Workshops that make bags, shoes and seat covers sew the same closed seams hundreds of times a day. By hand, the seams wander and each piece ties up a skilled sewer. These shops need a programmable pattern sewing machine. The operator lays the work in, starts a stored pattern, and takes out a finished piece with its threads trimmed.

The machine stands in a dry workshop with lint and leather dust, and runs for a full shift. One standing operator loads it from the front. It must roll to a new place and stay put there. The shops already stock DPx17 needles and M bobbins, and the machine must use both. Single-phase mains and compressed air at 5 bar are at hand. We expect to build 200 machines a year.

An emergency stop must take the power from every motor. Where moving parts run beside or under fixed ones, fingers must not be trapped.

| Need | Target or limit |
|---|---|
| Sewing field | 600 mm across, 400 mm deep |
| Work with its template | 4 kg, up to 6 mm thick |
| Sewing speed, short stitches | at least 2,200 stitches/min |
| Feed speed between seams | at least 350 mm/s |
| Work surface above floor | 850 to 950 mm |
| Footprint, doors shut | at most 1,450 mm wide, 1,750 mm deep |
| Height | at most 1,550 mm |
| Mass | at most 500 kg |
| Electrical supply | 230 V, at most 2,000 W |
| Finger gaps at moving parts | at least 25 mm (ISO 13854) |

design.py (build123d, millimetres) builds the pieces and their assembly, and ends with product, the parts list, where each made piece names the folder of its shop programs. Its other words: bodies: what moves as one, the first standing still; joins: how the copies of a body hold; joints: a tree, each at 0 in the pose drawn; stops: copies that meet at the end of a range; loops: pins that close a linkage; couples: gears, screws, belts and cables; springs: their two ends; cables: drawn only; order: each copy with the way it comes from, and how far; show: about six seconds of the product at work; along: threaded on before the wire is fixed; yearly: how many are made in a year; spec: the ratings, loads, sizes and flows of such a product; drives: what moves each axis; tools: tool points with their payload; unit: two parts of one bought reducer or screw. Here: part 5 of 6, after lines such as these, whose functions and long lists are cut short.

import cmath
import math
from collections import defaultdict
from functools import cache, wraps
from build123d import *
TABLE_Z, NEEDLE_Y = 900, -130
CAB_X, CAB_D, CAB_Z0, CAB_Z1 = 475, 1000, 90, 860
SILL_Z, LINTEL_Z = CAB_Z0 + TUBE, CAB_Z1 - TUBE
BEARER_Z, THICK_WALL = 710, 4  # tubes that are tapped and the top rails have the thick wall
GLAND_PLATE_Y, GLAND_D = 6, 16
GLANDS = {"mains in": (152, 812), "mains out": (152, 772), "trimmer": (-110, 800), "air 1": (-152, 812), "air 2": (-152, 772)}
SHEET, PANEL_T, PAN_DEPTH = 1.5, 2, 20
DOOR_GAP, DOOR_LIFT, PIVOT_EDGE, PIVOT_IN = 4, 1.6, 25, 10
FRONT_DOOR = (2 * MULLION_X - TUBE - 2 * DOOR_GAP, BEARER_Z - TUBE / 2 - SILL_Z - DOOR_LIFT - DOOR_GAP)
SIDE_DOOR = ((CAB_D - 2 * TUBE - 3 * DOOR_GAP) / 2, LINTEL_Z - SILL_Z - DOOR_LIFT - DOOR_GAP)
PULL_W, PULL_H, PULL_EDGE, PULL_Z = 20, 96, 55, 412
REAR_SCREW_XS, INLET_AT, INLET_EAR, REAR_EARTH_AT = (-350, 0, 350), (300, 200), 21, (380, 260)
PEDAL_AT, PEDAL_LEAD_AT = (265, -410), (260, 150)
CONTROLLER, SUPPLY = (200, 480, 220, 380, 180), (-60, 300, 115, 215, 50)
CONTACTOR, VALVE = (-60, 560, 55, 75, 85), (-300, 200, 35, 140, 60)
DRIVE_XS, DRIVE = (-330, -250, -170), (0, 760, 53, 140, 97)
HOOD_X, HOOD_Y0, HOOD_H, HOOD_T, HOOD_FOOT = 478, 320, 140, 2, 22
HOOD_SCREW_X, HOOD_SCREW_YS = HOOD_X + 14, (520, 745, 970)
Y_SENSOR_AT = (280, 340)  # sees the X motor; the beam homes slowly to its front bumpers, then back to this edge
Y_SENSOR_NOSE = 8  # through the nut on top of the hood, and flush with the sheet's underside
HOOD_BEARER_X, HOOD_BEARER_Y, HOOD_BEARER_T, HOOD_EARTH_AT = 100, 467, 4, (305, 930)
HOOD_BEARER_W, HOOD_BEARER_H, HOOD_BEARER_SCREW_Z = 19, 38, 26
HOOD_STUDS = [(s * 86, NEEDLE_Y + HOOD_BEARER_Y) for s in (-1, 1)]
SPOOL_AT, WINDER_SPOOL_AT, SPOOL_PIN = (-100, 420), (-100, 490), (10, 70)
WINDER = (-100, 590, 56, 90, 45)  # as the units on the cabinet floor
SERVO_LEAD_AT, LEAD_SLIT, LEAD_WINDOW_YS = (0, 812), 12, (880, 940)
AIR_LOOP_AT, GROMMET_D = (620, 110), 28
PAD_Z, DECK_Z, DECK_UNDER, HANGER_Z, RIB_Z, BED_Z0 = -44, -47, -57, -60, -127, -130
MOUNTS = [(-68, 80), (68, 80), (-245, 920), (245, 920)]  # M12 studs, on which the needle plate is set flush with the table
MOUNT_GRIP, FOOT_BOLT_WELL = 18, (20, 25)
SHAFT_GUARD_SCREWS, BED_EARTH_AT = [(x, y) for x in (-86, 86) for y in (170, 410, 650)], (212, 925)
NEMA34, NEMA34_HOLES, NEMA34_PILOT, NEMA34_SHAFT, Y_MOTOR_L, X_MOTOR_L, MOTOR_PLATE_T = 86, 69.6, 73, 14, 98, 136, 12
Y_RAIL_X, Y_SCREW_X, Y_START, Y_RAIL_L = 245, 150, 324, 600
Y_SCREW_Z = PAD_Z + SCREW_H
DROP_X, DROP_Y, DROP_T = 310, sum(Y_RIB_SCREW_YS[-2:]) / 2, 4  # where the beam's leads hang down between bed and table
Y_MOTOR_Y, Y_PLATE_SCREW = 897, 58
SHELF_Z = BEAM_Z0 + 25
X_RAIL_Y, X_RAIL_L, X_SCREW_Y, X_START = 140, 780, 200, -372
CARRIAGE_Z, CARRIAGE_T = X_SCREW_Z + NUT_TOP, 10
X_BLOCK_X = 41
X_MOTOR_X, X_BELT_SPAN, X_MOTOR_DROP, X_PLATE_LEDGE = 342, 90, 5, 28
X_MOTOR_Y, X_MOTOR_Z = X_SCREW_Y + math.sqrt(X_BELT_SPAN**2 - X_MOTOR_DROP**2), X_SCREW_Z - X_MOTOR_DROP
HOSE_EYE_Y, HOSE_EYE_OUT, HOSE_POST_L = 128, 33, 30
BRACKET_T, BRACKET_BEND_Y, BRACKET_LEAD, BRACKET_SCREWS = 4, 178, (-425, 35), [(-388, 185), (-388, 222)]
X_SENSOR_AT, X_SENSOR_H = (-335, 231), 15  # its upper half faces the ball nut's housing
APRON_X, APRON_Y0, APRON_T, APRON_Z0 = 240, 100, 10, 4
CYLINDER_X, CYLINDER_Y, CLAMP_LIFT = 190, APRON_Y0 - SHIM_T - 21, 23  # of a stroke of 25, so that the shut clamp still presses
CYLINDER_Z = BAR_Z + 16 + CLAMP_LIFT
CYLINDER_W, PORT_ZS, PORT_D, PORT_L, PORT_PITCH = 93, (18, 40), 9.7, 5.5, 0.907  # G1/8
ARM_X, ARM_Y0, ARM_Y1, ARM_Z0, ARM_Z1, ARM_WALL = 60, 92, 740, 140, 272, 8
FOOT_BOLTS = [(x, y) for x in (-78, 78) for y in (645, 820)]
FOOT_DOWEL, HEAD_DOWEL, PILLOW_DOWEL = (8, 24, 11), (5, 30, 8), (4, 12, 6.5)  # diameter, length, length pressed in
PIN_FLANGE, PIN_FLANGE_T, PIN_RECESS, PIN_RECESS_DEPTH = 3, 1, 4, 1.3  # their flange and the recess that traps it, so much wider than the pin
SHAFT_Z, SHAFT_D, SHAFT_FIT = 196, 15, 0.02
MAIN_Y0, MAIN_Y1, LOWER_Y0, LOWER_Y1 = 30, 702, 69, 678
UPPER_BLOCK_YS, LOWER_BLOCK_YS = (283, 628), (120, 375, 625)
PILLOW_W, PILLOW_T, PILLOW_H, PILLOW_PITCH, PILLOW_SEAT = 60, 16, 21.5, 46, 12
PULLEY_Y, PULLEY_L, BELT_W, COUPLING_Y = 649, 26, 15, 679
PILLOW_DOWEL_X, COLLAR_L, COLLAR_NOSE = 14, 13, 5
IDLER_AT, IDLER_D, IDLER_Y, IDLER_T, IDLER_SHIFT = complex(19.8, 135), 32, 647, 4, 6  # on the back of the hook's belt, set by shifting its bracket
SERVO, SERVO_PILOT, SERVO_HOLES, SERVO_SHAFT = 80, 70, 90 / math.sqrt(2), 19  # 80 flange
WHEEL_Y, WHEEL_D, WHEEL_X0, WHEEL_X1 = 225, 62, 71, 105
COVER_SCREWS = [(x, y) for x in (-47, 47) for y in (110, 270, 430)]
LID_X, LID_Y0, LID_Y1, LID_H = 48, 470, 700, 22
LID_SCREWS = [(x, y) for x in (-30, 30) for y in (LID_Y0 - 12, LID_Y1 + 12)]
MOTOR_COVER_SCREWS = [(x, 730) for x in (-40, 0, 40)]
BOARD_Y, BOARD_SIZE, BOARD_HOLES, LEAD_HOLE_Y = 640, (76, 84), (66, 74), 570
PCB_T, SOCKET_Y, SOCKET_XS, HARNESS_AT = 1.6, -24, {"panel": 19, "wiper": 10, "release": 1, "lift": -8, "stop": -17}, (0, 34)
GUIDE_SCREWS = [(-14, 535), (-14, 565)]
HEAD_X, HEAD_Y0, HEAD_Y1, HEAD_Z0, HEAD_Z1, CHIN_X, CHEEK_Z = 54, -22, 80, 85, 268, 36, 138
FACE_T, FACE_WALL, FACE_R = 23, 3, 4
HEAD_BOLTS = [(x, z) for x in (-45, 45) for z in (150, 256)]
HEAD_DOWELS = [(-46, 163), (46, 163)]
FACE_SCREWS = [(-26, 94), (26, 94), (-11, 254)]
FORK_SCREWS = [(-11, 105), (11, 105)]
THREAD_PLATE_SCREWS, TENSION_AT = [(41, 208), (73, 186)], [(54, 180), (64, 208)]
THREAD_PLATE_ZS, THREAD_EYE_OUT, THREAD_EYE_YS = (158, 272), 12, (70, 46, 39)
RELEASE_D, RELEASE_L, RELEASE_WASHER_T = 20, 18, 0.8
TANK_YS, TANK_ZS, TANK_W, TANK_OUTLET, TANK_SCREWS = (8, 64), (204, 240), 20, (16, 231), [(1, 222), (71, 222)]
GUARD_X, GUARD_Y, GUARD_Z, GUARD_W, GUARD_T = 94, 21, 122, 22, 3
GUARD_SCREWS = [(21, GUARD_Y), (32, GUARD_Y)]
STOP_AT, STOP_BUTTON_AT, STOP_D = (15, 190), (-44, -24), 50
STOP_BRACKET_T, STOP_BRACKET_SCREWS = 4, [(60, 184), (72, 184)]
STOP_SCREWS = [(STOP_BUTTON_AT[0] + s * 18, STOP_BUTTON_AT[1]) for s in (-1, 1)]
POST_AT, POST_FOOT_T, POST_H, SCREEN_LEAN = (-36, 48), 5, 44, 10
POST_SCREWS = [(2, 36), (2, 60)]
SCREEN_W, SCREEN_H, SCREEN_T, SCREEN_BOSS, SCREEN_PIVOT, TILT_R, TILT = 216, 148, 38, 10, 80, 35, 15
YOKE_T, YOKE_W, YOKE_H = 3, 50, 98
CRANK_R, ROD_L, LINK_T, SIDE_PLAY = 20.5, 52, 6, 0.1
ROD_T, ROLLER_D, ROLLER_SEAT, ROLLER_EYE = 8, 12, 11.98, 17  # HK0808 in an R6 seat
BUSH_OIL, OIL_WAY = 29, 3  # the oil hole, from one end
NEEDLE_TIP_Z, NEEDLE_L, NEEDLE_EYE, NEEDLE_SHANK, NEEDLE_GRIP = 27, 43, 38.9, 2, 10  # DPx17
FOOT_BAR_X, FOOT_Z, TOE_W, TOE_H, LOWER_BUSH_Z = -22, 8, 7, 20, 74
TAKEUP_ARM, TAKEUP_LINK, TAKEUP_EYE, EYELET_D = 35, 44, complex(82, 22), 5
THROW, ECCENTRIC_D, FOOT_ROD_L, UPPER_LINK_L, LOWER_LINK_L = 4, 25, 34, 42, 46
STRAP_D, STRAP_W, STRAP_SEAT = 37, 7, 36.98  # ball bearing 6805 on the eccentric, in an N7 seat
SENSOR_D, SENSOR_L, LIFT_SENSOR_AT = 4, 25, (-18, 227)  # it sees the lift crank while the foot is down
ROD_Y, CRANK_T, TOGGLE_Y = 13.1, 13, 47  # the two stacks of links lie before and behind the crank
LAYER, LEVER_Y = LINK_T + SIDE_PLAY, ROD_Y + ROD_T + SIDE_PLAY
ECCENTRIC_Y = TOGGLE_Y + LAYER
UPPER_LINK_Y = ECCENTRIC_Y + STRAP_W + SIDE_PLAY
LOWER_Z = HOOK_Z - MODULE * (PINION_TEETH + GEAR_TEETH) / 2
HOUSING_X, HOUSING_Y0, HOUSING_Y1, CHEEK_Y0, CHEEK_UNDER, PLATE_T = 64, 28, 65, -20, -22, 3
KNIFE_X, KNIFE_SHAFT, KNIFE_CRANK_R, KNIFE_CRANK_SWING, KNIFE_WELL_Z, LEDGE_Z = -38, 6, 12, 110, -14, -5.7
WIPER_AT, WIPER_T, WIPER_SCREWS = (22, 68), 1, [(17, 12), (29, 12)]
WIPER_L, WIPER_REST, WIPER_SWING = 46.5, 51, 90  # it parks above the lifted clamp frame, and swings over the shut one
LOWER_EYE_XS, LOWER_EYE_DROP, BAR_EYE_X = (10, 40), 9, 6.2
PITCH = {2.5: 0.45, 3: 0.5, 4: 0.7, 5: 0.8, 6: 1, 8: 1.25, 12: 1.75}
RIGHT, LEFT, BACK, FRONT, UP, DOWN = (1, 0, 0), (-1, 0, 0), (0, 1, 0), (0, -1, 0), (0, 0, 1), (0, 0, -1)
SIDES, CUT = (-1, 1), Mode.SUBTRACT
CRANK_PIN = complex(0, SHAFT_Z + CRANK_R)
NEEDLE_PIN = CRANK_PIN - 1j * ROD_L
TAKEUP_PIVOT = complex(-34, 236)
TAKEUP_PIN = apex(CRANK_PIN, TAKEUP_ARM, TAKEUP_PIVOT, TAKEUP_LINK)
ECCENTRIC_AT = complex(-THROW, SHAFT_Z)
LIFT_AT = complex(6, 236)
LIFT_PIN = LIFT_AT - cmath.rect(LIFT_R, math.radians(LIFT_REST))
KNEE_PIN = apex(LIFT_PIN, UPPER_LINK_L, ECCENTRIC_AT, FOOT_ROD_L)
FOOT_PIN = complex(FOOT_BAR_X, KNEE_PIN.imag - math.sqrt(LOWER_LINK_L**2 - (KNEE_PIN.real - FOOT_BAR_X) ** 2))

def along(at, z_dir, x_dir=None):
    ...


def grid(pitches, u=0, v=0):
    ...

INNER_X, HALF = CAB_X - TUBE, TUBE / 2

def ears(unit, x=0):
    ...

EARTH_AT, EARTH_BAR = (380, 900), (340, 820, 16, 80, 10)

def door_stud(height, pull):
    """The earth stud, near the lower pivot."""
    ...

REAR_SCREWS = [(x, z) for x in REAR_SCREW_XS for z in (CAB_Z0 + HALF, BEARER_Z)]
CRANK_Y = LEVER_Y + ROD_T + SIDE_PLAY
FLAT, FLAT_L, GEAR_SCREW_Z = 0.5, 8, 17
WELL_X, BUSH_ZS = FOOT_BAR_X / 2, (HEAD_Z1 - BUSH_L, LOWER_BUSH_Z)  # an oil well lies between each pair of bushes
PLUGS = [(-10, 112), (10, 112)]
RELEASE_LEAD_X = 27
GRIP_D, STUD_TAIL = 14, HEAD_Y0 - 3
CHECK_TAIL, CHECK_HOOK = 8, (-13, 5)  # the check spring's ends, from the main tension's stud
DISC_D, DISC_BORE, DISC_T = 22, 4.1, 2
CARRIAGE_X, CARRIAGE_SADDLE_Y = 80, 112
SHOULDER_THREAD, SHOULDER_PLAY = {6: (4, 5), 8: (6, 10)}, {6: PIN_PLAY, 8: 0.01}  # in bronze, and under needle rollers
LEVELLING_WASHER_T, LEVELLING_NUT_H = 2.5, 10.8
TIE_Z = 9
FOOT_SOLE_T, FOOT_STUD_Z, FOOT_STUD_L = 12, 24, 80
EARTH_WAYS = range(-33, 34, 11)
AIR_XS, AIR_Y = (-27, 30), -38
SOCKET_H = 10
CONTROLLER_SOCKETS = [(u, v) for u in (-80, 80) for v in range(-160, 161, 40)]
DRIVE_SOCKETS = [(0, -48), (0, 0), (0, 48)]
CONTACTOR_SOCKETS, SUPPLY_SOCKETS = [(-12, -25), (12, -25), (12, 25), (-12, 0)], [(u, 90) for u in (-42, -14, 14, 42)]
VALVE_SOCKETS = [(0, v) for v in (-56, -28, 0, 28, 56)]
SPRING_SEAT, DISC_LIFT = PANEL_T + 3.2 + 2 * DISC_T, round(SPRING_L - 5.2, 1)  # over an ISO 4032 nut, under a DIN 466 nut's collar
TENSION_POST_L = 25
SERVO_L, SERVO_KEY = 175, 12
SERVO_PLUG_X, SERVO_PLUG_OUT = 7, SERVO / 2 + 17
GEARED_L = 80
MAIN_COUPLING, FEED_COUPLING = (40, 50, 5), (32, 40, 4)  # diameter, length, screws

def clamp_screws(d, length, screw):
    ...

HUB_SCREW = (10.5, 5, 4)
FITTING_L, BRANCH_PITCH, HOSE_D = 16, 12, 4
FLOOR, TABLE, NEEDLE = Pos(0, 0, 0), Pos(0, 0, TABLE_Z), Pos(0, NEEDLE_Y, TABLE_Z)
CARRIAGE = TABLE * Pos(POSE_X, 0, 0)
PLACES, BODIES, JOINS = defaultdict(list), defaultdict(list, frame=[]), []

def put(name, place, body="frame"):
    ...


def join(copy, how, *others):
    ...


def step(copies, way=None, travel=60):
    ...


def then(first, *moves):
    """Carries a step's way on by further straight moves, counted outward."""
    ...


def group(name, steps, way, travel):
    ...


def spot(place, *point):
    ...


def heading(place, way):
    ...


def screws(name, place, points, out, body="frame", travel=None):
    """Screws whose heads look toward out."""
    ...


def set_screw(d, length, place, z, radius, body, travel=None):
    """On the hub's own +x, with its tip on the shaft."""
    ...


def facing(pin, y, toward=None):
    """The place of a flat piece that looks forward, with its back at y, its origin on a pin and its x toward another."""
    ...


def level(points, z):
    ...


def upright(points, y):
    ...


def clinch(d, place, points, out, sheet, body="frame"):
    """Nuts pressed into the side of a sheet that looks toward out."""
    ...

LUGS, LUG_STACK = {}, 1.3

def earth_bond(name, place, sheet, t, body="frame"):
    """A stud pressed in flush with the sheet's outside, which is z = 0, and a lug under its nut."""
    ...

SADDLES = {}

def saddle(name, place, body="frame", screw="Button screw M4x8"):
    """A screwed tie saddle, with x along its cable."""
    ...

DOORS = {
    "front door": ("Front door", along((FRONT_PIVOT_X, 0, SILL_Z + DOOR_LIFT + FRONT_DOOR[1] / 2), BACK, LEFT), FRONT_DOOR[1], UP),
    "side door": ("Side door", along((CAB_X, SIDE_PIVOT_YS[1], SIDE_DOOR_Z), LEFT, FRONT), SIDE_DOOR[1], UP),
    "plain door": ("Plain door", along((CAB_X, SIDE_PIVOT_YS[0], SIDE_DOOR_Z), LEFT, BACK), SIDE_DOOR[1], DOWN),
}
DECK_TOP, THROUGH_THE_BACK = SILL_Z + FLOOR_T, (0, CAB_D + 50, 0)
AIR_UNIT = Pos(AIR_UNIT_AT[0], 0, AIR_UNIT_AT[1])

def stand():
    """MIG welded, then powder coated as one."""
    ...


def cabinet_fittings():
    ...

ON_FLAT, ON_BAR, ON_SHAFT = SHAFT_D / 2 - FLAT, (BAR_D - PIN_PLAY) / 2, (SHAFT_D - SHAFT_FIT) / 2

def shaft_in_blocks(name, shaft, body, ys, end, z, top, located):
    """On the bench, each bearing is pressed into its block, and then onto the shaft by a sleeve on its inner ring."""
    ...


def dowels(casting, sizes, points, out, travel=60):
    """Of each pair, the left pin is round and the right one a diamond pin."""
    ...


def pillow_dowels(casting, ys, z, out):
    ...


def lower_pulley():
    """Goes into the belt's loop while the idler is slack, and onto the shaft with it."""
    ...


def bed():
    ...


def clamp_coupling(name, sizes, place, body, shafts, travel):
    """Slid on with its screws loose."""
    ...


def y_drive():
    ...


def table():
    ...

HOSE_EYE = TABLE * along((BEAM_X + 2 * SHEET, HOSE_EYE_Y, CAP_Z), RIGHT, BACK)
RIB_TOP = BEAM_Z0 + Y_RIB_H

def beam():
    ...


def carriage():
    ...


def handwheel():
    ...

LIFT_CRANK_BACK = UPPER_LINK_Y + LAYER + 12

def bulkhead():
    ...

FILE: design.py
def linkages():
    """Wicks from the oil tank drip on the plain eyes. The shoulder screws are set with thread lock, as are all set screws and studs"""
    pin = lambda name, at, y, body: screws(f"Shoulder screw {name}", NEEDLE, [(at.real, y, at.imag)], FRONT, body)
    lay = lambda name, at, front, toward, body: step(put(name, facing(at, front + LINK_T, toward), body), FRONT, 80)
    eccentric, lift = NEEDLE * along((ECCENTRIC_AT.real, ECCENTRIC_Y, SHAFT_Z), BACK, LEFT), facing(LIFT_AT, LIFT_CRANK_BACK, LIFT_PIN)
    crank = facing(complex(0, SHAFT_Z), CRANK_Y + CRANK_T)
    rod, cam = put("Foot rod", facing(ECCENTRIC_AT, ECCENTRIC_Y + STRAP_W, KNEE_PIN), "foot rod"), put("Foot eccentric", eccentric, "main shaft")
    rings = [join(put("Strap outer ring", eccentric, "foot rod"), "press", rod), join(put("Strap inner ring", eccentric, "main shaft"), "press", cam)]

    def on_rollers(name, front, toward, body, *eyelets):
        place = facing(CRANK_PIN, front + ROD_T, toward)
        eye = put(name, place, body)
        glued = [step(join(put("Takeup eyelet", place * Pos(at.real, at.imag), body), "glue", eye), FRONT) for at in eyelets]
        return group(body, [step(eye), step(join(put("Crank pin bearing", place, body), "press", eye), FRONT), *glued], FRONT, 80)

    return [
        step(put("Lift crank", lift, "lift crank"), FRONT, 80), set_screw(4, 5, lift * Rot(0, 0, 180), 6, 4 - FLAT, "lift crank"),
        lay("Upper link", LIFT_PIN, UPPER_LINK_Y, KNEE_PIN, "upper link"), pin("6x6.2", LIFT_PIN, UPPER_LINK_Y + LAYER, "lift crank"),
        *group("foot eccentric", [step(rod), step(rings, FRONT), step(cam, BACK)], FRONT, 80), set_screw(5, 12, eccentric, 18, ON_SHAFT - THROW, "main shaft"),
        lay("Lower link", KNEE_PIN, TOGGLE_Y, FOOT_PIN, "lower link"), pin("6x13.3", KNEE_PIN, UPPER_LINK_Y, "upper link"),
        step(put("Crank", crank, "main shaft"), FRONT), set_screw(6, 20, crank * Rot(0, 0, -90), CRANK_T / 2, ON_FLAT, "main shaft"),
        *on_rollers("Takeup lever", LEVER_Y, None, "take-up", TAKEUP_EYE),
        *on_rollers("Needle rod", ROD_Y, NEEDLE_PIN, "needle rod"), pin("8x16.3", CRANK_PIN, CRANK_Y, "main shaft"),
        lay("Takeup link", TAKEUP_PIVOT, LEVER_Y - LAYER, TAKEUP_PIN, "take-up link"), pin("6x6.2", TAKEUP_PIN, LEVER_Y, "take-up"), pin("6x6.2", TAKEUP_PIVOT, LEVER_Y, "frame"),
    ]


LOWER_GUIDE_Z = HEAD_Z0 - 3 - WIPER_T


def head():
    casting, butt = put("Head", NEEDLE), NEEDLE_TIP_Z + NEEDLE_L
    bushes = lambda z: [join(put("Bush", NEEDLE * along((x, 0, z), UP, (WELL_X - x, 0, 0))), "press", casting) for x in (0, FOOT_BAR_X)]
    plugs = [screws("Set screw M4x5", NEEDLE, [(WELL_X, 0, z)], out) for z, out in ((HEAD_Z1, UP), (HEAD_Z0, DOWN))]
    needle_bar, foot = NEEDLE * Pos(0, 0, butt - NEEDLE_GRIP) * Rot(0, 0, -90), NEEDLE * Pos(0, 0, FOOT_Z)
    wiper = facing(complex(*WIPER_AT), HEAD_Y0)
    blade, face = wiper * Rot(0, 0, WIPER_REST), put("Face cover", facing(0, HEAD_Y0))
    return [
        *group("head", [step(casting), step(bushes(BUSH_ZS[0]), UP), step(bushes(BUSH_ZS[1]), DOWN), *plugs], FRONT, 100),
        screws("Cap screw M6x90", NEEDLE, upright(HEAD_BOLTS, HEAD_Y0 + 38), FRONT, travel=140),
        step([put("Needle stud", NEEDLE * along((0, 0, NEEDLE_PIN.imag), BACK), "needle bar"), put("Foot stud", NEEDLE * along((FOOT_BAR_X, 0, FOOT_PIN.imag), BACK), "foot bar")], FRONT, 90),
        step([put("Needle bar", needle_bar, "needle bar"), put("Foot bar", foot * Pos(FOOT_BAR_X, 0, 28), "foot bar")], UP, 250),
        *(screws("Set screw M4x10", NEEDLE, [(at.real, -ON_BAR - 10, at.imag)], FRONT, body) for at, body in ((NEEDLE_PIN, "needle bar"), (FOOT_PIN, "foot bar"))),
        step(put("Guide fork", facing(0, HEAD_Y0)), FRONT), screws("Cap screw M4x10", NEEDLE, upright(FORK_SCREWS, STUD_TAIL), FRONT),
        step(join(put("Needle bar guide", NEEDLE * Pos(0, 0, butt - NEEDLE_GRIP), "needle bar"), "clamp", "Needle bar-1"), DOWN),
        step(put("Needle", NEEDLE * Pos(0, 0, NEEDLE_TIP_Z), "needle bar"), DOWN), set_screw(3, 3, needle_bar, NEEDLE_GRIP / 2, NEEDLE_SHANK / 2, "needle bar"),
        step(put("Hopping foot", foot, "foot bar"), DOWN), set_screw(4, 5, foot * Pos(FOOT_BAR_X, 0, 0) * Rot(0, 0, 180), 34, ON_BAR, "foot bar"),
        step([put("Wiper solenoid", wiper), put("Wiper armature", blade, "wiper")], FRONT),
        step(put("Lower thread guide", NEEDLE * Pos(0, WIPER_SCREWS[0][1], LOWER_GUIDE_Z)), DOWN), screws("Cap screw M3x10", NEEDLE, level(WIPER_SCREWS, LOWER_GUIDE_Z), DOWN),
        step(put("Wiper blade", blade, "wiper"), FRONT), screws("Button screw M3x5", blade, [(s * 5, 0, 1) for s in SIDES], UP, "wiper"),
        step(face, FRONT), screws("Cap screw M4x25", NEEDLE, upright(FACE_SCREWS, HEAD_Y0 - FACE_T + 5), FRONT),
        step([join(put("Face plug", facing(complex(*at), HEAD_Y0 - FACE_T)), "snap", face) for at in PLUGS], FRONT),
    ]


STOP = NEEDLE * Pos(-HEAD_X, *STOP_AT)
YOKE = NEEDLE * Pos(*POST_AT, HEAD_Z1 + POST_FOOT_T + POST_H) * Rot(-SCREEN_LEAN, 0, 0)
SCREEN = YOKE * Pos(0, 0, SCREEN_PIVOT)


def head_fittings():
    plate = NEEDLE * along((HEAD_X, 0, 0), RIGHT, BACK)
    main, pre = (plate * Pos(*at, 0) for at in TENSION_AT)
    seats = [main * Pos(0, 0, SPRING_SEAT + RELEASE_WASHER_T), pre * Pos(0, 0, SPRING_SEAT)]
    foot, post = put("Screen foot", NEEDLE * Pos(0, 0, HEAD_Z1)), put("Screen post", NEEDLE * Pos(*POST_AT, HEAD_Z1 + POST_FOOT_T))

    def discs(post, body):
        return [step(put("Tension disc", post * Pos(0, 0, SPRING_SEAT - 2 * DISC_T)), RIGHT), step(put("Tension disc", post * Pos(0, 0, SPRING_SEAT) * Rot(180, 0, 0), body), RIGHT)]

    tension = [
        step(put("Thread plate", plate)), step([put("Release solenoid", main), put("Release pin", main, "tension release")], LEFT),
        step(put("Lock nut", main * Pos(0, 0, PANEL_T)), RIGHT), step(put("Check spring", main * Pos(0, 0, PANEL_T)), RIGHT), *discs(main, "main tension"),
        step(put("Release washer", main * Pos(0, 0, SPRING_SEAT), "tension release"), RIGHT),
    ]
    stop = [
        step(put("Stop bracket", NEEDLE * along((-HEAD_X, 0, 0), LEFT, FRONT))),
        step([put("Stop box", STOP), put("Stop button", STOP * along(*upright([STOP_BUTTON_AT], -STOP_D / 2), FRONT))], FRONT),
        screws("Button screw M4x12", STOP, upright(STOP_SCREWS, STOP_D / 2 + STOP_BRACKET_T), BACK),
    ]
    return [
        step(put("Takeup guard", NEEDLE * Pos(0, 0, HEAD_Z1)), RIGHT, 90), screws("Button screw M4x10", NEEDLE, level(GUARD_SCREWS, HEAD_Z1 + GUARD_T), UP),
        *group("thread plate", tension, RIGHT, 60), screws("Button screw M4x8", plate, level(THREAD_PLATE_SCREWS, 2), UP),
        step(put("Tension stud", pre * Pos(0, 0, TENSION_POST_L)), RIGHT), step(put("Lock nut", pre * Pos(0, 0, PANEL_T)), RIGHT), *discs(pre, "pre-tension"),
        step([put("Tension spring", seats[0]), put("Pretension spring", seats[1])], RIGHT), step([put("Tension nut", seat * Pos(0, 0, DISC_LIFT)) for seat in seats], RIGHT),
        step(put("Oil tank", NEEDLE * Pos(-HEAD_X, 0, 0)), LEFT), screws("Button screw M4x8", NEEDLE, [(-HEAD_X - 2, y, z) for y, z in TANK_SCREWS], LEFT),
        *group("stop station", stop, LEFT, 60), screws("Cap screw M5x10", NEEDLE, [(-HEAD_X - STOP_BRACKET_T, y, z) for y, z in STOP_BRACKET_SCREWS], LEFT, travel=90),
        *group("screen stand", [step(foot), step(join(post, "weld", foot), UP), step(join(put("Screen yoke", YOKE), "weld", post), UP)], UP, 60),
        screws("Cap screw M5x12", NEEDLE, level(POST_SCREWS, HEAD_Z1 + POST_FOOT_T), UP, travel=20),
        step([put("Touch panel", SCREEN, "screen"), join(put("Display", SCREEN, "screen"), "glue", "Touch panel-1")], heading(YOKE, UP), 120),
        *(step([put("Wave washer", SCREEN * along((s * (SCREEN_W / 2 + YOKE_T), 0, z), (s, 0, 0)), "screen") for z in (0, -TILT_R)], (s, 0, 0)) for s in SIDES),
        *(screws("Button screw M6x12", SCREEN, [(s * (SCREEN_W / 2 + YOKE_T + 0.5), 0, z) for z in (0, -TILT_R)], (s, 0, 0), "screen") for s in SIDES),
    ]


def sewing_head():
    at = lambda y, way=BACK: NEEDLE * along((0, y, SHAFT_Z), way)
    casting, shaft = put("Arm", NEEDLE), put("Main shaft", at(MAIN_Y0), "main shaft")
    steps, top = [step(casting), pillow_dowels(casting, UPPER_BLOCK_YS, SHAFT_Z - PILLOW_H, UP)], SHAFT_Z + PILLOW_H
    front, rear = ([(s * PILLOW_PITCH / 2, y) for s in SIDES] for y in UPPER_BLOCK_YS)
    roller = NEEDLE * along((IDLER_AT.real, IDLER_Y, IDLER_AT.imag), BACK)
    idler = [step(put("Idler bracket", NEEDLE * Pos(0, UPPER_BLOCK_YS[1], top))), step([put("Idler stud", roller), put("Idler roller", roller, "idler")], BACK)]
    built, lowered = group("main shaft", shaft_in_blocks("upper bearing", shaft, "main shaft", UPPER_BLOCK_YS, MAIN_Y1, SHAFT_Z, UP, 0), UP, 10)
    fitted, shifted = group("idler", idler, RIGHT, IDLER_SHIFT - 1)
    return steps + [
        built, then(lowered, (0, -MAIN_Y1, 0)),  # in through the arm's front, and down onto the dowels
        fitted, then(shifted, (0, 0, 170)),  # down beside the shaft, and across
        screws("Cap screw M6x55", NEEDLE, level(front, top) + level(rear, top + IDLER_T), UP, travel=130),
        step(put("Shaft mitre gear", at(WHEEL_Y, FRONT), "main shaft"), FRONT, 210), set_screw(5, 8, at(WHEEL_Y, FRONT), 30, ON_FLAT, "main shaft"),
        step(put("Shaft pulley", at(PULLEY_Y), "main shaft"), BACK, 110), set_screw(5, 8, at(PULLEY_Y), 4, ON_FLAT, "main shaft"),
        {"put": [put("Hook belt", NEEDLE * along((0, PULLEY_Y, LOWER_Z), BACK))], "in_place": "threaded"},  # endless: it hangs slack down the pillar until the lower pulley comes
        *clamp_coupling("Main coupling", MAIN_COUPLING, at(COUPLING_Y) * Rot(0, 0, -90), "main shaft", (shaft, "Servo shaft-1"), 80),
        step([put("Servo", at(ARM_Y1, FRONT) * Rot(0, 0, 180)), put("Servo shaft", at(ARM_Y1, FRONT) * Rot(0, 0, 180), "main shaft")], BACK),
        screws("Cap screw M5x20", at(ARM_Y1, FRONT), level(grid((SERVO_HOLES, SERVO_HOLES)), -10), DOWN, travel=180),
        *handwheel(),
        dowels(casting, HEAD_DOWEL, upright(HEAD_DOWELS, ARM_Y0 + PIN_RECESS_DEPTH), FRONT),
        *group("bulkhead", bulkhead(), FRONT, 170),
        *linkages(), *head(), *head_fittings(),
    ]


COVER_Z = ARM_Z1 + PANEL_T


def covers():
    top, hood = put("Top cover", NEEDLE * Pos(0, 0, ARM_Z1)), put("Hood", TABLE * Pos(0, 0, HOOD_H - HOOD_T))
    posts, lid_z = grid(BOARD_HOLES, 0, BOARD_Y), COVER_Z + LID_H
    lid, spools = put("Junction lid", NEEDLE * Pos(0, 0, lid_z - SHEET)), [SPOOL_AT, WINDER_SPOOL_AT]
    hood_parts = [
        step(hood),
        step(join(put("Grommet", TABLE * Pos(*SERVO_LEAD_AT, HOOD_H - HOOD_T)), "snap", hood), UP),
        clinch(4, TABLE, [(HOOD_X, *AIR_LOOP_AT)], RIGHT, hood), *saddle("hood hoses", TABLE * along((HOOD_X - HOOD_T, *AIR_LOOP_AT), LEFT, FRONT)),
        step(join(put("Sensor nut", TABLE * Pos(*Y_SENSOR_AT, HOOD_H)), "weld", hood), UP),
        step([put("Y home sensor", TABLE * Pos(*Y_SENSOR_AT, HOOD_H - HOOD_T + Y_SENSOR_NOSE)), *(put("Spool pin", TABLE * Pos(*at, HOOD_H)) for at in spools)], UP),
        screws("Button screw M4x8", TABLE, level(spools, HOOD_H - HOOD_T), DOWN),
        clinch(4, TABLE, level(ears(WINDER), HOOD_H - HOOD_T), DOWN, hood),
        step(put("Bobbin winder", TABLE * Pos(*WINDER[:2], HOOD_H)), UP), screws("Button screw M4x8", TABLE, level(ears(WINDER), HOOD_H + 3), UP),
        step([join(put("Earth stud", TABLE * Pos(*at, HOOD_H - HOOD_T)), "press", hood) for at in HOOD_STUDS], DOWN, 30),
        *earth_bond("hood", TABLE * along((*HOOD_EARTH_AT, HOOD_H), DOWN, LEFT), hood, HOOD_T),
    ]
    return [
        *group("hood", hood_parts, BACK, 720),
        screws("Tapping screw", TABLE, [(s * HOOD_SCREW_X, y, HOOD_T) for s in SIDES for y in HOOD_SCREW_YS], UP),
        step([put("Hood bearer", NEEDLE * Pos(s * ARM_X, HOOD_BEARER_Y, HOOD_H) * Rot(0, 0, 90 - 90 * s)) for s in SIDES], UP),
        step([put("Lock nut", TABLE * Pos(*at, HOOD_H + HOOD_BEARER_T)) for at in HOOD_STUDS], UP),
        *(screws("Button screw M6x12", NEEDLE, [(s * (ARM_X + HOOD_BEARER_T), HOOD_BEARER_Y, HOOD_H + HOOD_BEARER_SCREW_Z)], (s, 0, 0)) for s in SIDES),
        step([join(put("Thread cone", TABLE * Pos(*at, HOOD_H)), "rests", hood) for at in spools], UP, 100),
        *group("top cover", [step(top), clinch(3, NEEDLE, level(posts, ARM_Z1), DOWN, top)], UP, 60), screws("Button screw M4x8", NEEDLE, level(COVER_SCREWS, COVER_Z), UP, travel=20),
        step(join(put("Grommet", NEEDLE * Pos(0, LEAD_HOLE_Y, ARM_Z1)), "snap", top), UP),
        step([put("Standoff", NEEDLE * Pos(x, y, COVER_Z)) for x, y in posts], UP),
        step(put("Junction board", NEEDLE * Pos(0, BOARD_Y, COVER_Z + 5)), UP), screws("Button screw M3x5", NEEDLE, level(posts, COVER_Z + 5 + PCB_T), UP),
        *group("lid", [step(lid), clinch(3, NEEDLE, level(GUIDE_SCREWS, lid_z - SHEET), DOWN, lid)], UP, 60), screws("Button screw M4x12", NEEDLE, level(LID_SCREWS, COVER_Z + SHEET), UP),
        step(put("Thread mast", NEEDLE * Pos(0, 0, lid_z)), UP), screws("Button screw M3x6", NEEDLE, level(GUIDE_SCREWS, lid_z + PANEL_T), UP),
        step(put("Motor cover", NEEDLE * Pos(0, 0, ARM_Z1)), UP, 150), screws("Button screw M4x8", NEEDLE, level(MOTOR_COVER_SCREWS, ARM_Z1 + SHEET), UP),
    ]

def doors():
    rear, inlet = along((0, CAB_D + SHEET, CAB_Z0), FRONT, RIGHT), along((INLET_AT[0], CAB_D + SHEET, INLET_AT[1]), FRONT, RIGHT)
    steps = []
    for body, (name, place, height, _) in DOORS.items():
        x, y, _ = spot(place, 0, 0, PIVOT_IN)
        leaf, out, pull = put(name, place, body), heading(place, DOWN), name != "Plain door"
        bond = earth_bond(body, place * Pos(*door_stud(height, pull), 0) * Rot(0, 0, 180 * pull), leaf, SHEET, body)
        pivots = (("6x3.3", SILL_Z, UP), ("6x8", SILL_Z + DOOR_LIFT + height + DOOR_GAP, DOWN))
        steps += [
            step(put("Door washer", Pos(x, y, SILL_Z)), out), *group(body, [step(leaf), *bond], out, 60),
            *(then(screws(f"Shoulder screw {size}", FLOOR, [(x, y, z)], way, travel=250), [-100 * v for v in out], THROUGH_THE_BACK) for size, z, way in pivots),
        ]
        if pull:
            width = (FRONT_DOOR if name == "Front door" else SIDE_DOOR)[0]
            steps.append(step(join(put("Door pull", place * Pos(width - PIVOT_EDGE - PULL_EDGE, PULL_Z - place.position.Z, 0), body), "snap", leaf), out))
    pedal, panel = Pos(*PEDAL_AT, 0), put("Rear panel", rear)
    bond = earth_bond("rear panel", along(*upright([REAR_EARTH_AT], CAB_D + SHEET), FRONT, LEFT), panel, SHEET)
    return steps + [
        *group("rear panel", [step(panel), clinch(3, inlet, [(s * INLET_EAR, 0, SHEET) for s in SIDES], UP, panel), *bond], BACK, 60),
        screws("Button screw M4x8", FLOOR, upright(REAR_SCREWS, CAB_D + SHEET), BACK),
        step(put("Mains inlet", inlet), BACK), screws("Cap screw M3x8", inlet, [(s * INLET_EAR, 0, -3) for s in SIDES], DOWN),
        step([put("Pedal base", pedal), *(put("Pedal treadle", pedal * Pos(s * 62, 0, 8)) for s in SIDES)], FRONT, 300),
    ]


# Tie mounts: their place, with x along the cable, what they are stuck on, and its body
TIES = {
    "harness": (TABLE * along((76, 600, HOOD_H), UP, FRONT), "Hood-1", "frame"),
    "y sensor": (TABLE * along((Y_SENSOR_AT[0], 520, HOOD_H), UP, FRONT), "Hood-1", "frame"),
    **{name: (NEEDLE * along((x, 340, COVER_Z), UP, BACK), "Top cover-1", "frame") for name, x in (("stop", -38), ("panel", 20), ("wiper", 42))},
}


def tie_mounts():
    return [step(join(put("Tie mount", place, body), "glue", on), heading(place, UP), 30) for place, on, body in TIES.values()]


ORDER = [
    *stand(), *cabinet_fittings(),
    *group("bed", bed(), UP, 150),
    step([put("Levelling washer", Pos(x, y, BEARER_Z + HALF - LEVELLING_WASHER_T)) for x, y in MOUNTS], DOWN),
    step([put("Levelling nut", Pos(x, y, BEARER_Z + HALF - LEVELLING_WASHER_T - LEVELLING_NUT_H)) for x, y in MOUNTS], DOWN),
    *y_drive(), *table(), *beam(), *carriage(),
    *group("sewing head", sewing_head(), UP, 200), screws("Cap screw M12x80", NEEDLE, level(FOOT_BOLTS, RIB_Z + FOOT_BOLT_WELL[1]), DOWN), *lower_pulley(),
    then(step(put("Shaft guard", TABLE * Pos(0, 0, RIB_Z - SHEET)), DOWN, 20), (0, 45, 0), (0, 0, -120), (2 * CAB_X, 0, 0)),
    screws("Button screw M4x8", TABLE, level(SHAFT_GUARD_SCREWS, RIB_Z - SHEET), DOWN),
    *covers(), *tie_mounts(), *doors(),
]

# ---------------------------------------------------------------- Cables and air lines


def cable(d, *points, finish="black rubber"):
    """Points are (x, y, z) on the frame, or (x, y, z, body)."""
    at = [Vector(*p[:3]) for p in points]
    ways = [((at[min(k + 1, len(at) - 1)] - at[k]).normalized() if k + 1 < len(at) else Vector()) + ((at[k] - at[k - 1]).normalized() if k else Vector()) for k in range(len(at))]
    return {"d": d, "finish": finish, "through": [[p[3] if len(p) > 3 else "frame", list(p[:3]), [round(v, 3) for v in way.normalized()]] for p, way in zip(points, ways)]}


def taut(*points):
    """A thread runs straight from guide to guide."""
    way = [points[0]]
    for a, b in zip(points, points[1:]):
        if math.dist(a[:3], b[:3]) > 150:
            way += [[round(u + (v - u) * k, 1) for u, v in zip(a[:3], b[:3])] for k in (0.02, 0.05, 0.95, 0.98)]
        way.append(b)
    return way


def plug(unit, socket, x=0, rise=45):
    """From a socket straight up."""
    base = (unit[0] + socket[0] + x, unit[1] + socket[1])
    return [(*base, DECK_TOP + unit[4] + SOCKET_H), (*base, DECK_TOP + unit[4] + SOCKET_H + rise)]


def port(k):
    return plug(CONTROLLER, CONTROLLER_SOCKETS[k])


def drive_port(k, socket):
    return plug(DRIVE, DRIVE_SOCKETS[socket], DRIVE_XS[k])


def up_the_hood(dx, dy):
    """From the cabinet through the bed's window and the hood's grommet."""
    window, grommet = NEEDLE_Y + sum(LEAD_WINDOW_YS) / 2, SERVO_LEAD_AT[1]
    return [(SERVO_LEAD_AT[0] + dx, y + dy, z) for y, z in ((window, 700), (window, 860), (grommet, TABLE_Z + HOOD_H - 12), (grommet, TABLE_Z + HOOD_H + 2))]


def tied(name):
    place, _, body = TIES[name]
    return [(*spot(place, x, 0, TIE_Z), body) for x in (-12, 0, 12)]


def saddled(name, off=0):
    place, body = SADDLES[name]
    return [(*spot(place, x, 0, off), body) for x in (-6, 0, 6)]


def inward(gland):
    x, z = GLANDS[gland]
    return [(x, GLAND_PLATE_Y + y, z) for y in (-40, -25, 10, 25)]


def from_lug(name, body="frame"):
    return [(*spot(LUGS[name], 0, y, z), body) for y, z in ((18, 2.4), (32, 4))]


def earth_wire(way, *points):
    x, y, z = EARTH_BAR[0] + EARTH_BAR[2] / 2, EARTH_BAR[1] + EARTH_WAYS[way], DECK_TOP + EARTH_BAR[4] / 2
    return cable(3, *points, (x + 20, y, z + 1), (x, y, z), finish="green plastic")


def air_line(k):
    """From the valve to the inside of the hood's wall and through the eye on the beam, over the carriage to the left cylinder, and on to the right one.
    From hood to eye and from saddle to saddle it is a recoil hose, 18 across its coils, that follows the feed, drawn as its centre line"""
    s, z, x, y = 2 * k - 1, CYLINDER_Z + PORT_ZS[k], CYLINDER_X - CYLINDER_W / 2 - FITTING_L, AIR_LOOP_AT[0]
    gap, over = 4 * s, CARRIAGE_Z + CARRIAGE_T + 3.5
    high, rides = TABLE_Z + AIR_LOOP_AT[1] + gap, lambda *point: (*spot(CARRIAGE, *point), "carriage")
    eye = [(*spot(HOSE_EYE, 0, v, HOSE_EYE_OUT + gap), "beam") for v in (-3, 15, 35)]
    return [
        cable(HOSE_D, *plug(VALVE, VALVE_SOCKETS[2 + k]), (150, 860 + gap, 560), (318, 900 + gap, 780), (326, 895 + gap, 915), (372, 840, 985 + gap), (440 - gap / 2, y + 90, high), *saddled("hood hoses", 3 * s),
              (456 - gap / 2, y - 60, 990 + gap), (450, 460, 925 + gap), (440 + gap, 250, 926, "beam"), (436 + gap, 152, 921, "beam"), *eye, (418, 126 - 3 * s, 1002, "beam"), *saddled("beam hoses", 3 * s),
              rides(X_BLOCK_X, X_RAIL_Y - 3 * s, over), rides(-CARRIAGE_X, X_RAIL_Y - 3 * s, over), *saddled("carriage hoses", -3 * s), rides(-91 + 3 * s, APRON_Y0 - 4, CARRIAGE_Z + 4),
              rides(10 - x, CYLINDER_Y + BRANCH_PITCH / 2, z), rides(-x, CYLINDER_Y + BRANCH_PITCH / 2, z)),
        cable(HOSE_D, rides(-x, CYLINDER_Y - BRANCH_PITCH / 2, z), rides(x, CYLINDER_Y, z), finish="light grey plastic"),
    ]


def hanging(side):
    """Through the gland on a Y arm and down between bed and table, where a lead swings freely with the beam."""
    top = TABLE_Z + RIB_TOP
    return [(side * DROP_X, DROP_Y + y, z, "beam") for y, z in ((-90, top + 25), (-30, top + 42), (0, top + 13), (0, top - 25), (0, 840))] + [(side * 300, 600, 520)]


def board_plug(name):
    x, y = HARNESS_AT if name == "harness" else (SOCKET_XS[name], SOCKET_Y)
    return spot(NEEDLE, x, BOARD_Y + y, COVER_Z + 14)


def in_head(*points):
    return [spot(NEEDLE, *point) for point in points]


def wick(*points):
    """From the oil tank's spout, in a sleeve."""
    return cable(2, *in_head((-HEAD_X - 6, *TANK_OUTLET), (8 - HEAD_X, *TANK_OUTLET), *points), finish="white felt")


def needle_thread():
    """Cone, mast, both tensions, check spring, take-up, guides and needle."""
    at = lambda x, y, z, body="frame": (*spot(NEEDLE, x, y, z), body)
    eye, out, nip, lid = CRANK_PIN + TAKEUP_EYE, HEAD_X + THREAD_EYE_OUT, HEAD_X + SPRING_SEAT - DISC_T, COVER_Z + LID_H
    (main_y, main_z), (pre_y, pre_z), (low, top), (first, second, third) = *TENSION_AT, THREAD_PLATE_ZS, THREAD_EYE_YS
    mast_y, bar_end = GUIDE_SCREWS[0][1] - 10, NEEDLE_TIP_Z + NEEDLE_L - NEEDLE_GRIP
    return taut(
        *((*SPOOL_AT, TABLE_Z + z) for z in (HOOD_H + 88, lid - 4, lid + 6)), at(-8, mast_y, lid + 43), at(8, mast_y, lid + 43),
        at(out, first + 4, top + 12), at(out, first, top + 6), at(out, first, top - 2), at(nip, pre_y + 12, pre_z), at(nip, main_y + 9, main_z - 8), at(nip, main_y - 8, main_z - 9),
        at(nip, main_y + CHECK_HOOK[0], main_z + CHECK_HOOK[1] + 2), at(nip, main_y + CHECK_HOOK[0] - 3, main_z),
        at(out, second, low + 1), at(out, second, low - 6), at(out, third, low - 6), at(out, third, low + 1),
        at(eye.real, LEVER_Y + ROD_T + 2, eye.imag, "take-up"), at(eye.real, LEVER_Y - 2, eye.imag, "take-up"), at(out, GUARD_Y, GUARD_Z + 7), at(out, GUARD_Y, GUARD_Z - 4),
        *(at(x, WIPER_SCREWS[0][1], LOWER_GUIDE_Z + WIPER_T - LOWER_EYE_DROP) for x in (LOWER_EYE_XS[1] + 3, LOWER_EYE_XS[1] - 3, LOWER_EYE_XS[0] + 3, LOWER_EYE_XS[0] - 2)),
        at(BAR_EYE_X, 0, bar_end + 3, "needle bar"), at(BAR_EYE_X, 0, bar_end - 3, "needle bar"), at(0, -0.8, NEEDLE_TIP_Z + 3.6, "needle bar"),
    )


BOARD_Z = TABLE_Z + COVER_Z + 12
SERVO_PLUG = (NEEDLE_Y + ARM_Y1 + SERVO_L, TABLE_Z + SHAFT_Z + SERVO_PLUG_OUT)
Y_MOTOR_PLUG = (Y_MOTOR_Y + Y_MOTOR_L - 13, TABLE_Z + Y_SCREW_Z - NEMA34 / 2 - 8)
X_MOTOR_PLUG = (X_MOTOR_X - X_MOTOR_L + 13, round(X_MOTOR_Y) + NEMA34 / 2 + 8, TABLE_Z + X_MOTOR_Z, "beam")
BRACKET_EYE_Z = TABLE_Z + SHELF_Z + BRACKET_LEAD[1]

# Supply rails
#   230 V, 10 A: inlet > power switch with its trip > controller's fuses > contactor > feed supply, and back to the controller's spindle drive (4 A rated, 12 A peak).
#   Earth: inlet > earth bar > bed, hood, rear panel and each door; inlet > screw on the stand's floor; controller, supply and servo through their leads.
#   48 V, 12.5 A: feed supply > three feed drives (6 A peak each) > left Y, right Y and X motor; each cable carries the encoder's pairs in a screen of their own.
#   24 V, 2 A, always on: controller > pedal and the X, Y and knife sensors; controller > harness > junction board > touch panel, lift sensor and stop button.
#   24 V, 6 A, through the contactor: controller > trimmer motor (0.7 A), clamp valves and bobbin winder (1 A);
#              controller > harness > junction board > wiper solenoid (1 A), release solenoid (1 A) and lift motor (1.5 A).
#   One contact of the stop button drops the contactor, which takes the power from every motor and solenoid and lets the dump valve vent the clamp's pressing side;
#   the other opens the drives' enable inputs. No motor has a brake.
CABLES = [
    cable(9, (INLET_AT[0], 975.5, INLET_AT[1]), (INLET_AT[0], 920, INLET_AT[1]), (310, 790, 175), *saddled("mains rear"), *saddled("mains front"), (335, 200, 230), (190, 130, 720), *inward("mains in")[::-1],
          (190, -105, 825), *saddled("mains in"), (440, -380, 785), (445, -452, 812), (445, -475, 832)),
    cable(9, (415, -475, 832), (415, -452, 812), (405, -380, 785), *saddled("mains out"), (170, -125, 795), *inward("mains out"), (170, 110, 700), *port(9)[::-1]),
    cable(3, (INLET_AT[0] + 10, 975.5, INLET_AT[1] + 8), (345, 955, 185), *from_lug("stand")[::-1], finish="green plastic"),
    earth_wire(0, *from_lug("front door", "front door"), (135, 45, 165), (175, 85, 150), (300, 100, 150), (360, 125, 150), *((382, y, 150) for y in range(200, 761, 80))),
    earth_wire(1, *from_lug("plain door", "plain door"), (430, 100, 165), (402, 140, 152), *((394, y, 150) for y in range(210, 771, 80))),
    earth_wire(2, *from_lug("side door", "side door"), (440, 892, 163), (414, 892, 192), (414, 864, 222), (416, 832, 198), (402, 812, 158)),  # its loop pays out as the door opens
    earth_wire(3, *from_lug("bed"), (215, 865, 720), (385, 830, 200)),
    earth_wire(4, *from_lug("hood"), (308, 972, 990), (310, 930, 800), (390, 845, 200)),
    earth_wire(5, *from_lug("rear panel"), (395, 950, 185), (392, 875, 160)),
    earth_wire(6, (INLET_AT[0] + 6, 975.5, INLET_AT[1] + 8), (330, 940, 200), (378, 885, 168)),
    cable(8, *port(5), *plug(CONTACTOR, CONTACTOR_SOCKETS[2], rise=130)[::-1]),
    cable(6, *port(3), *plug(CONTACTOR, CONTACTOR_SOCKETS[1], rise=130)[::-1]),
    cable(8, *port(4), *plug(CONTACTOR, CONTACTOR_SOCKETS[3], rise=130)[::-1]),
    cable(8, *plug(CONTACTOR, CONTACTOR_SOCKETS[0]), *plug(SUPPLY, SUPPLY_SOCKETS[3], rise=80)[::-1]),
    *(cable(7, *plug(SUPPLY, SUPPLY_SOCKETS[k], rise=90), *drive_port(k, 0)[::-1]) for k in range(3)),
    *(cable(5, *port(6 + k), (DRIVE_XS[k] + 40, DRIVE[1] - 10, 400 - 15 * k), *drive_port(k, 1)[::-1]) for k in range(3)),
    *(cable(9, *drive_port(k, 2), (s * Y_SCREW_X, 900, 680), (s * Y_SCREW_X, 940, 758), (s * Y_SCREW_X, Y_MOTOR_PLUG[0], 800), (s * Y_SCREW_X, *Y_MOTOR_PLUG)) for k, s in enumerate(SIDES)),
    cable(9, X_MOTOR_PLUG, (X_MOTOR_PLUG[0], 360, X_MOTOR_PLUG[2], "beam"), (230, 400, 982, "beam"), (270, 435, 990, "beam"), *hanging(1), (60, 760, 430), *drive_port(2, 2)[::-1]),
    *(cable(d, *port(k), *up_the_hood(5 * s, -3), (5 * s, SERVO_LEAD_AT[1], SERVO_PLUG[1] - 27), (s * SERVO_PLUG_X, SERVO_PLUG[0] + 3, SERVO_PLUG[1]), (s * SERVO_PLUG_X, *SERVO_PLUG)) for d, k, s in ((8, 17, -1), (6, 16, 1))),
    cable(3, *port(13), *up_the_hood(-8, 4), (-25, 812, 1049), (-85, 770, 1044), (WINDER[0] + 18, 670, 1055), (WINDER[0] + 18, WINDER[1] + WINDER[3] / 2, 1055)),
    cable(8, *port(15), *up_the_hood(3, 5), (28, 815, 1062), (52, 800, 1052), (76, 765, 1048), *tied("harness"), (72, 440, 1047), (72, 395, 1051), (70, 356, 1085), (70, 354, 1155), (64, 355, 1179), (45, 356, 1186), (30, 400, BOARD_Z), (30, 520, BOARD_Z + 2), board_plug("harness")),
    cable(3, *port(14), *up_the_hood(-4, 8), (10, 827, 1049), (90, 824, 1044), (260, 780, 1044), *tied("y sensor"), (280, 460, 1052), (280, 375, 1111), (*Y_SENSOR_AT, 1098), (*Y_SENSOR_AT, TABLE_Z + HOOD_H + 42)),
    cable(5, (*spot(SCREEN, 0, SCREEN_T / 2, -50), "screen"), (*spot(SCREEN, 10, 45, -58), "screen"), (18, 30, 1186), (20, 70, 1179), *tied("panel"), (52, 315, 1180), (44, 364, 1180), (20, 405, 1181), board_plug("panel")),
    cable(4, spot(STOP, STOP_BUTTON_AT[0], 0, 4), spot(STOP, STOP_BUTTON_AT[0], 4, 26), (-72, 10, 1150), (-62, 55, 1181), (-36, 120, 1180), *tied("stop"), (-52, 315, 1180), (-44, 358, BOARD_Z), (-26, 400, BOARD_Z), board_plug("stop")),
    cable(3, *(spot(NEEDLE, *p) for p in ((WIPER_AT[0] + 13, -5, WIPER_AT[1]), (45, -5, 80), (58, -2, 140), (57, 2, 200), (57, 3, 255), (55, 5, 270), (48, 8, 276), (40, 45, 277), (38, 130, 279))),
          *tied("wiper"), (57, 318, 1180), (44, 350, 1190), (14, 400, 1190), board_plug("wiper")),
    cable(4, *in_head((LIFT_AT.real, ARM_Y0 + GEARED_L, LIFT_AT.imag), (6, 240, 244), (0, 535, 248), (0, LEAD_HOLE_Y, 272), (-8, 590, 286)), board_plug("lift")),
    cable(3, spot(PLACES["Crank sensor"][1], 0, 0, SENSOR_L), *in_head((-22, 130, 229), (-20, 240, 244), (-6, 535, 248), (-6, LEAD_HOLE_Y, 272), (-12, 590, 286)), board_plug("lift")),
    cable(3, *in_head((HEAD_X - RELEASE_L, *TENSION_AT[0]), (31, 60, 180), *((RELEASE_LEAD_X, y, TENSION_AT[0][1]) for y in (HEAD_Y1 - 3, ARM_Y0 + 30)), (38, 165, 215), (32, 210, 244), (6, 535, 248), (6, LEAD_HOLE_Y, 272), (2, 590, 286)), board_plug("release")),
    cable(3, spot(PLACES["Crank sensor"][0], 0, 0, SENSOR_L), (28, -118, 845), (5, -122, 795), (-60, -125, 788), (-105, -100, 794), *((x + 3, y, z) for x, y, z in inward("trimmer")), (-105, 100, 745), (20, 250, 520), *port(11)[::-1]),
    cable(4, spot(NEEDLE, KNIFE_X - 14, 0, CHEEK_UNDER - GEARED_L + 8), (-85, -125, 804), (-108, -90, 801), *inward("trimmer"), (-112, 100, 750), (0, 250, 520), *port(0)[::-1]),
    cable(3, (X_SENSOR_AT[0] - 5, X_SENSOR_AT[1], 952, "beam"), (-350, 232.5, 952, "beam"), (-376, 232.5, 955, "beam"), (-440, 225, 958, "beam"), (-464, 180, 962, "beam"), (-458, 157, 962, "beam")),
    cable(6, *((BRACKET_LEAD[0], y, BRACKET_EYE_Z, "beam") for y in (157, 205)), (-405, 245, BRACKET_EYE_Z, "beam"), (-335, 320, BRACKET_EYE_Z, "beam"), *hanging(-1), (-60, 450, 430), *port(2)[::-1]),
    cable(4, *plug(VALVE, VALVE_SOCKETS[4], rise=160), *port(1)[::-1]),
    cable(6, (PEDAL_AT[0], PEDAL_AT[1] + 85, 30), (PEDAL_AT[0], PEDAL_AT[1] + 130, 22), (262, -100, 4), (260, 90, 20), (*PEDAL_LEAD_AT, 100), (*PEDAL_LEAD_AT, 115), (*PEDAL_LEAD_AT, 160), (*PEDAL_LEAD_AT, 330), *port(10)[::-1]),
    *(cable(6, spot(AIR_UNIT, 64, AIR_Y, 4 - 8 * k), spot(AIR_UNIT, 85, AIR_Y, 5 - 10 * k), (-192 + 12 * k, -36, 625), (-172 + 16 * k, -62 + 6 * k, 770 - 35 * k), *inward(f"air {k + 1}"),
            (-170, 95 - 15 * k, 740 - 30 * k), (-250, 130 + 20 * k, 500), *plug(VALVE, VALVE_SOCKETS[k])[::-1]) for k in range(2)),
    *air_line(0), *air_line(1),
    wick((-41, 2, 226), (-32, -10, 222), (-15, -9, 224), (WELL_X, 0, 240), (WELL_X, 0, BUSH_ZS[0] + BUSH_OIL)),
    wick((-42, 2, 222), (-36, -14, 195), (-30, -20, 176), (-30, -20, 140), (WELL_X, -20, 132), (WELL_X, -4, 122), (WELL_X, 0, 113), (WELL_X, 0, BUSH_ZS[1] + BUSH_OIL)),  # it wipes the guide fork
    wick((-42, 16, 238), (-36, 17, 245), (-22, 20, 255)),
    wick((-43, 26, 229), (-43, 48, 229), (-36, 54, 227)),
    cable(0.6, *needle_thread(), finish="white plastic"),
]

# ---------------------------------------------------------------- Materials and bought parts

IVORY, ARM_GREY, WHITE = "#d9d6cc paint", "#c4bfb0 paint", "#efeeea paint"
S235, DC01, AL6061, SS304 = "mild steel S235", "steel DC01", "aluminium 6061-T6", "stainless steel 304"
MADE = [
    (S235, IVORY, "Corner post, Left top rail, Right top rail, Left sill, Right sill, Front sill, Rear sill, Mullion, Lintel, Nose rail, Front bearer, Rear bearer, Brace, Caster plate, Bed lug, Cabinet floor, Screen foot, Screen post, Screen yoke"),
    (DC01, IVORY, "Left front panel, Right front panel, Side panel, Gland plate, Front door, Side door, Plain door, Rear panel"),
    (DC01, "#c9c9bd paint", "Hood"),
    (DC01, ARM_GREY, "Top cover, Junction lid, Motor cover, Oil pan, Shaft guard"),
    (S235, ARM_GREY, "Hood bearer, Lead bracket"),
    (DC01, WHITE, "Beam cap, X drive cover, X screw cover, X screw strip"),
    (S235, WHITE, "Cable bracket, Stop bracket"),
    ("plywood", "#dcd8d6 paint", "Left board, Right board, Centre board"),  # bought as two sheets of 20 bonded together
    (SS304, "stainless steel", "Wing skin, Centre skin, Bobbin hatch, Feed plate, Clamp frame, Thread plate, Thread mast, Takeup guard, Lower thread guide, Wiper blade, Hook finger, Tension spring, Pretension spring, Gear cover"),
    ("stainless steel 420", "stainless steel", "Needle plate, Tension disc"),
    ("stainless steel 303", "stainless steel", "Spool pin"),
    ("cast iron", ARM_GREY, "Bed, Arm, Head"),
    (AL6061, "#66666c paint", "Face cover"),
    (AL6061, "aluminium", "Bearing block, Y motor plate, X motor plate, Handwheel, Gear case, Y rib, Cylinder shim"),
    (AL6061, WHITE, "Carriage plate, Apron"),
    (AL6061, "black paint", "Handwheel housing"),
    ("aluminium 6063-T6", "aluminium", "Beam"),
    ("aluminium 6063-T6", WHITE, "Clamp bar"),
    ("aluminium 7075-T6", "aluminium", "Takeup lever"),
    ("hardened shaft steel", "steel", "Short shaft, Foot bar, Needle bar"),
    ("steel C45", "steel", "Main shaft, Lower shaft"),
    ("steel C45", "blackened steel", "Crank, Lift crank, Knife crank, Hopping foot, Hook housing"),
    ("alloy steel 42CrMo4", "blackened steel", "Hook pinion, Hook gear, Takeup stud, Foot eccentric, Needle stud, Foot stud"),
    (S235, "blackened steel", "Bulkhead, Y arm, Idler bracket"),
    ("phosphor bronze", "bronze", "Bush, Needle rod, Takeup link, Foot rod, Upper link, Lower link, Guide fork"),
    ("tool steel O1", "steel", "Moving knife, Fixed knife"),
    ("rubber NBR", "black rubber", "Bumper, Gear gasket"),
    ("FR4", "green plastic", "Junction board"),
]
STANDARDS = {"Cap screw": "ISO4762", "Button screw": "ISO7380", "Countersunk screw": "ISO10642", "Set screw": "ISO4026", "Dowel": "ISO2338"}


def threads(d, points, way, depth, male=False, pitch=None):
    return [{"male": male, "d": d, "pitch": pitch or PITCH[d], "from": list(p), "to": list(Vector(p) + Vector(way) * depth)} for p in points]


def unit(bought, *parts):
    """The parts of one bought unit: name, material, finish, grams and threads."""
    return {name: {"bought": bought, "material": material, "finish": finish, "grams": grams, **({"threads": sum(tapped, [])} if tapped else {})} for name, material, finish, grams, *tapped in parts}


def hub_thread(d, bore, hub, z):
    return threads(d, [(hub / 2, 0, z)], LEFT, (hub - bore) / 2)


def clamp_threads(d, length, screw):
    return threads(screw, [(x, -0.5, z) for x, _, z in clamp_screws(d, length, screw)], FRONT, 0.34 * d)


def standard(name):
    kind, _, size = name.rpartition(" ")
    if kind in STANDARDS:
        return {"bought": f"{STANDARDS[kind]} {size}"}
    if kind == "Diamond pin":
        return {"bought": f"hardened and ground diamond locating pin {size} with flange, round shank m6", "material": "steel", "finish": "steel"}
    d, deep = SHOULDER_THREAD[int(size[0])]
    return {"bought": f"hardened and ground shoulder screw {size}, M{d}, sold in length steps of 0.1", "material": "steel", "finish": "blackened steel", "threads": threads(d, [(0, 0, 0)], DOWN, deep, True)}


ORIGIN, BLACK = [(0, 0, 0)], "black plastic"
HUB_THREAD = threads(4, [(HUB_SCREW[0], -0.5, HUB_SCREW[2])], FRONT, 10)
PORT_THREAD = threads(PORT_D, ORIGIN, DOWN, PORT_L, True, PORT_PITCH)
PIECES = {
    **{name: {"folder": name.lower().replace(" ", "_"), "material": material, "finish": finish} for material, finish, names in MADE for name in names.split(", ")},
    **{name: standard(name) for name in PLACES if name[-1].isdigit()},
    **{name: {"bought": size} for name, size in (("Tapping screw", "TAPPING 4.2x25"), ("Door washer", "NYLON M6"), ("Lock nut", "ISO4032 M4"), ("Sensor nut", "ISO4035 M12x1"), ("Tension nut", "DIN466 M4"),
                                                ("Tension stud", "ROD M4x30"), ("Levelling stud", "ROD M12x75"), ("Levelling nut", "ISO4032 M12"), ("Levelling washer", "ISO7089 M12"), ("Plain washer", "ISO7089 M5"),
                                                ("Clinch nut", "CLINCH M4"), ("Small clinch nut", "CLINCH M3"), ("Earth stud", "STUD M4x10"), ("Cable gland", "GLAND M16"), ("Gland nut", "ISO4035 M16x1.5"),
                                                ("Wave washer", "DIN137 M6"), ("Bearing outer ring", "BEARING 6002"), ("Bearing inner ring", "BEARING 6002"), ("Strap outer ring", "BEARING 6805"), ("Strap inner ring", "BEARING 6805"))},
    **unit("coach screw DIN 571 6x30", ("Coach screw", "steel", "zinc steel", 8, threads(6, [(0, 0, -6)], DOWN, 24, True, -2.6))),
    **unit("hexagon standoff M3x5, male and female", ("Standoff", "brass", "brass", 1, threads(3, ORIGIN, DOWN, 5, True), threads(3, [(0, 0, 5)], DOWN, 4.3))),
    **unit("hexagon standoff M4x30, male and female", ("Hose post", "steel", "zinc steel", 12, threads(4, ORIGIN, DOWN, 6, True), threads(4, [(0, 0, HOSE_POST_L)], DOWN, 8))),
    **unit("toothed lock washer DIN 6798 M4", ("Toothed washer", "steel", "zinc steel", 0.2)),
    **unit("crimped earth ring lug M4, 2.5 mm2", ("Earth lug", "copper", "zinc steel", 1)),
    **unit("split rubber grommet 28 for 2 mm", ("Grommet", "rubber", "black rubber", 2)),
    **unit("rubber grommet 28 for 4 mm", ("Thick grommet", "rubber", "black rubber", 2)),
    **unit("rubber blanking plug 12", ("Face plug", "rubber", "black rubber", 1)),
    **unit("felt oil wick 6", ("Oil wick", "felt", "white felt", 0.2)),
    **unit("felt oil wick 3", ("Small oil wick", "felt", "white felt", 0.1)),
    **unit("wick oil tank 20 ml with filler cap", ("Oil tank", "PA6", "#c8c8c0 plastic", 18)),
    **unit("radial shaft seal DIN 3760 15x24x7", ("Oil seal", "rubber NBR", "black rubber", 4)),
    **unit("shaft collar with a nose for bearings, bore 15", ("Shaft collar", "steel", "blackened steel", 37, hub_thread(5, SHAFT_D, 30, COLLAR_L - 4))),
    **unit("polished ceramic thread eyelet 5x2.5x8", ("Takeup eyelet", "ceramic", "white plastic", 0.4)),
    **unit("beech dowel 10x50", ("Seam dowel", "beech", "beech", 3)),
    **unit("screw-on tie saddle for M4 with its cable tie", ("Tie saddle", "PA6", BLACK, 1)),
    **unit("absorbent felt mat 3 mm", ("Oil felt", "felt", "white felt", 40)),
    **unit("self-adhesive PTFE glide tape 20x0.18", ("Glide tape", "PTFE", "#8a7550 plastic", 16)),
    **unit("self-adhesive sponge rubber grip tape 20x1", ("Grip tape", "rubber NBR", "black rubber", 25)),
    **unit("self-adhesive tie mount 19x19 with its cable tie", ("Tie mount", "PA6", "light grey plastic", 2)),
    **unit("collared eye bolt M4, eye 18", ("Hose eye", "steel", "zinc steel", 22, threads(4, ORIGIN, DOWN, 7, True))),
    **unit("drawn cup needle roller bearing HK0808", ("Crank pin bearing", "steel", "steel", 3)),
    **unit("sewing machine check spring, wire 0.6", ("Check spring", "spring steel", "steel", 0.3)),
    **unit("needle bar thread guide, spring clip for a bar of 8", ("Needle bar guide", "spring steel", "chrome", 0.3)),
    **unit("cone of bonded nylon thread", ("Thread cone", "PA6", "white plastic", 100)),
    **unit("braked swivel caster 63, M12 stem, 150 kg", ("Caster fork", "steel", "zinc steel", 330, threads(12, ORIGIN, UP, 20, True)), ("Caster wheel", "PA6", "#8c2f2a plastic", 100)),
    **unit("levelling foot M12x80 with rubber sole 50", ("Stand foot", "steel", "zinc steel", 140, threads(12, [(0, 0, FOOT_STUD_Z)], UP, FOOT_STUD_L, True)), ("Foot sole", "rubber", "black rubber", 28)),
    **unit("earth terminal bar, 7 ways", ("Earth bar", "brass", "brass", 110)),
    **unit("magnetic door catch 15 N", ("Door catch", "PA6", BLACK, 30)),
    **unit("snap-in flush pull 96x20 with finger lip", ("Door pull", "PA6", "#5a4a44 plastic", 8)),
    **unit("filter, regulator and lubricator AFC2000, G1/4", ("Air unit", "aluminium", "aluminium", 380), ("Air knob", "PA6", BLACK, 50), ("Air gauge", "steel", BLACK, 50), ("Air bowl", "PC", "#c8c8c0 plastic", 20)),
    **unit("push-button power switch 230 V 16 A, two poles, with overload trip", ("Power switch", "ABS V0", "#e3d6cc plastic", 220), ("Off button", "ABS V0", "#d8483c plastic", 6), ("On button", "ABS V0", BLACK, 6)),
    **unit("mains inlet IEC C20 230 V 16 A", ("Mains inlet", "PA6 V0", BLACK, 20)),
    **unit("twin foot switch 24 V", ("Pedal base", "steel", "#2a2224 paint", 1200), ("Pedal treadle", "PA6", "#3a3032 plastic", 200)),
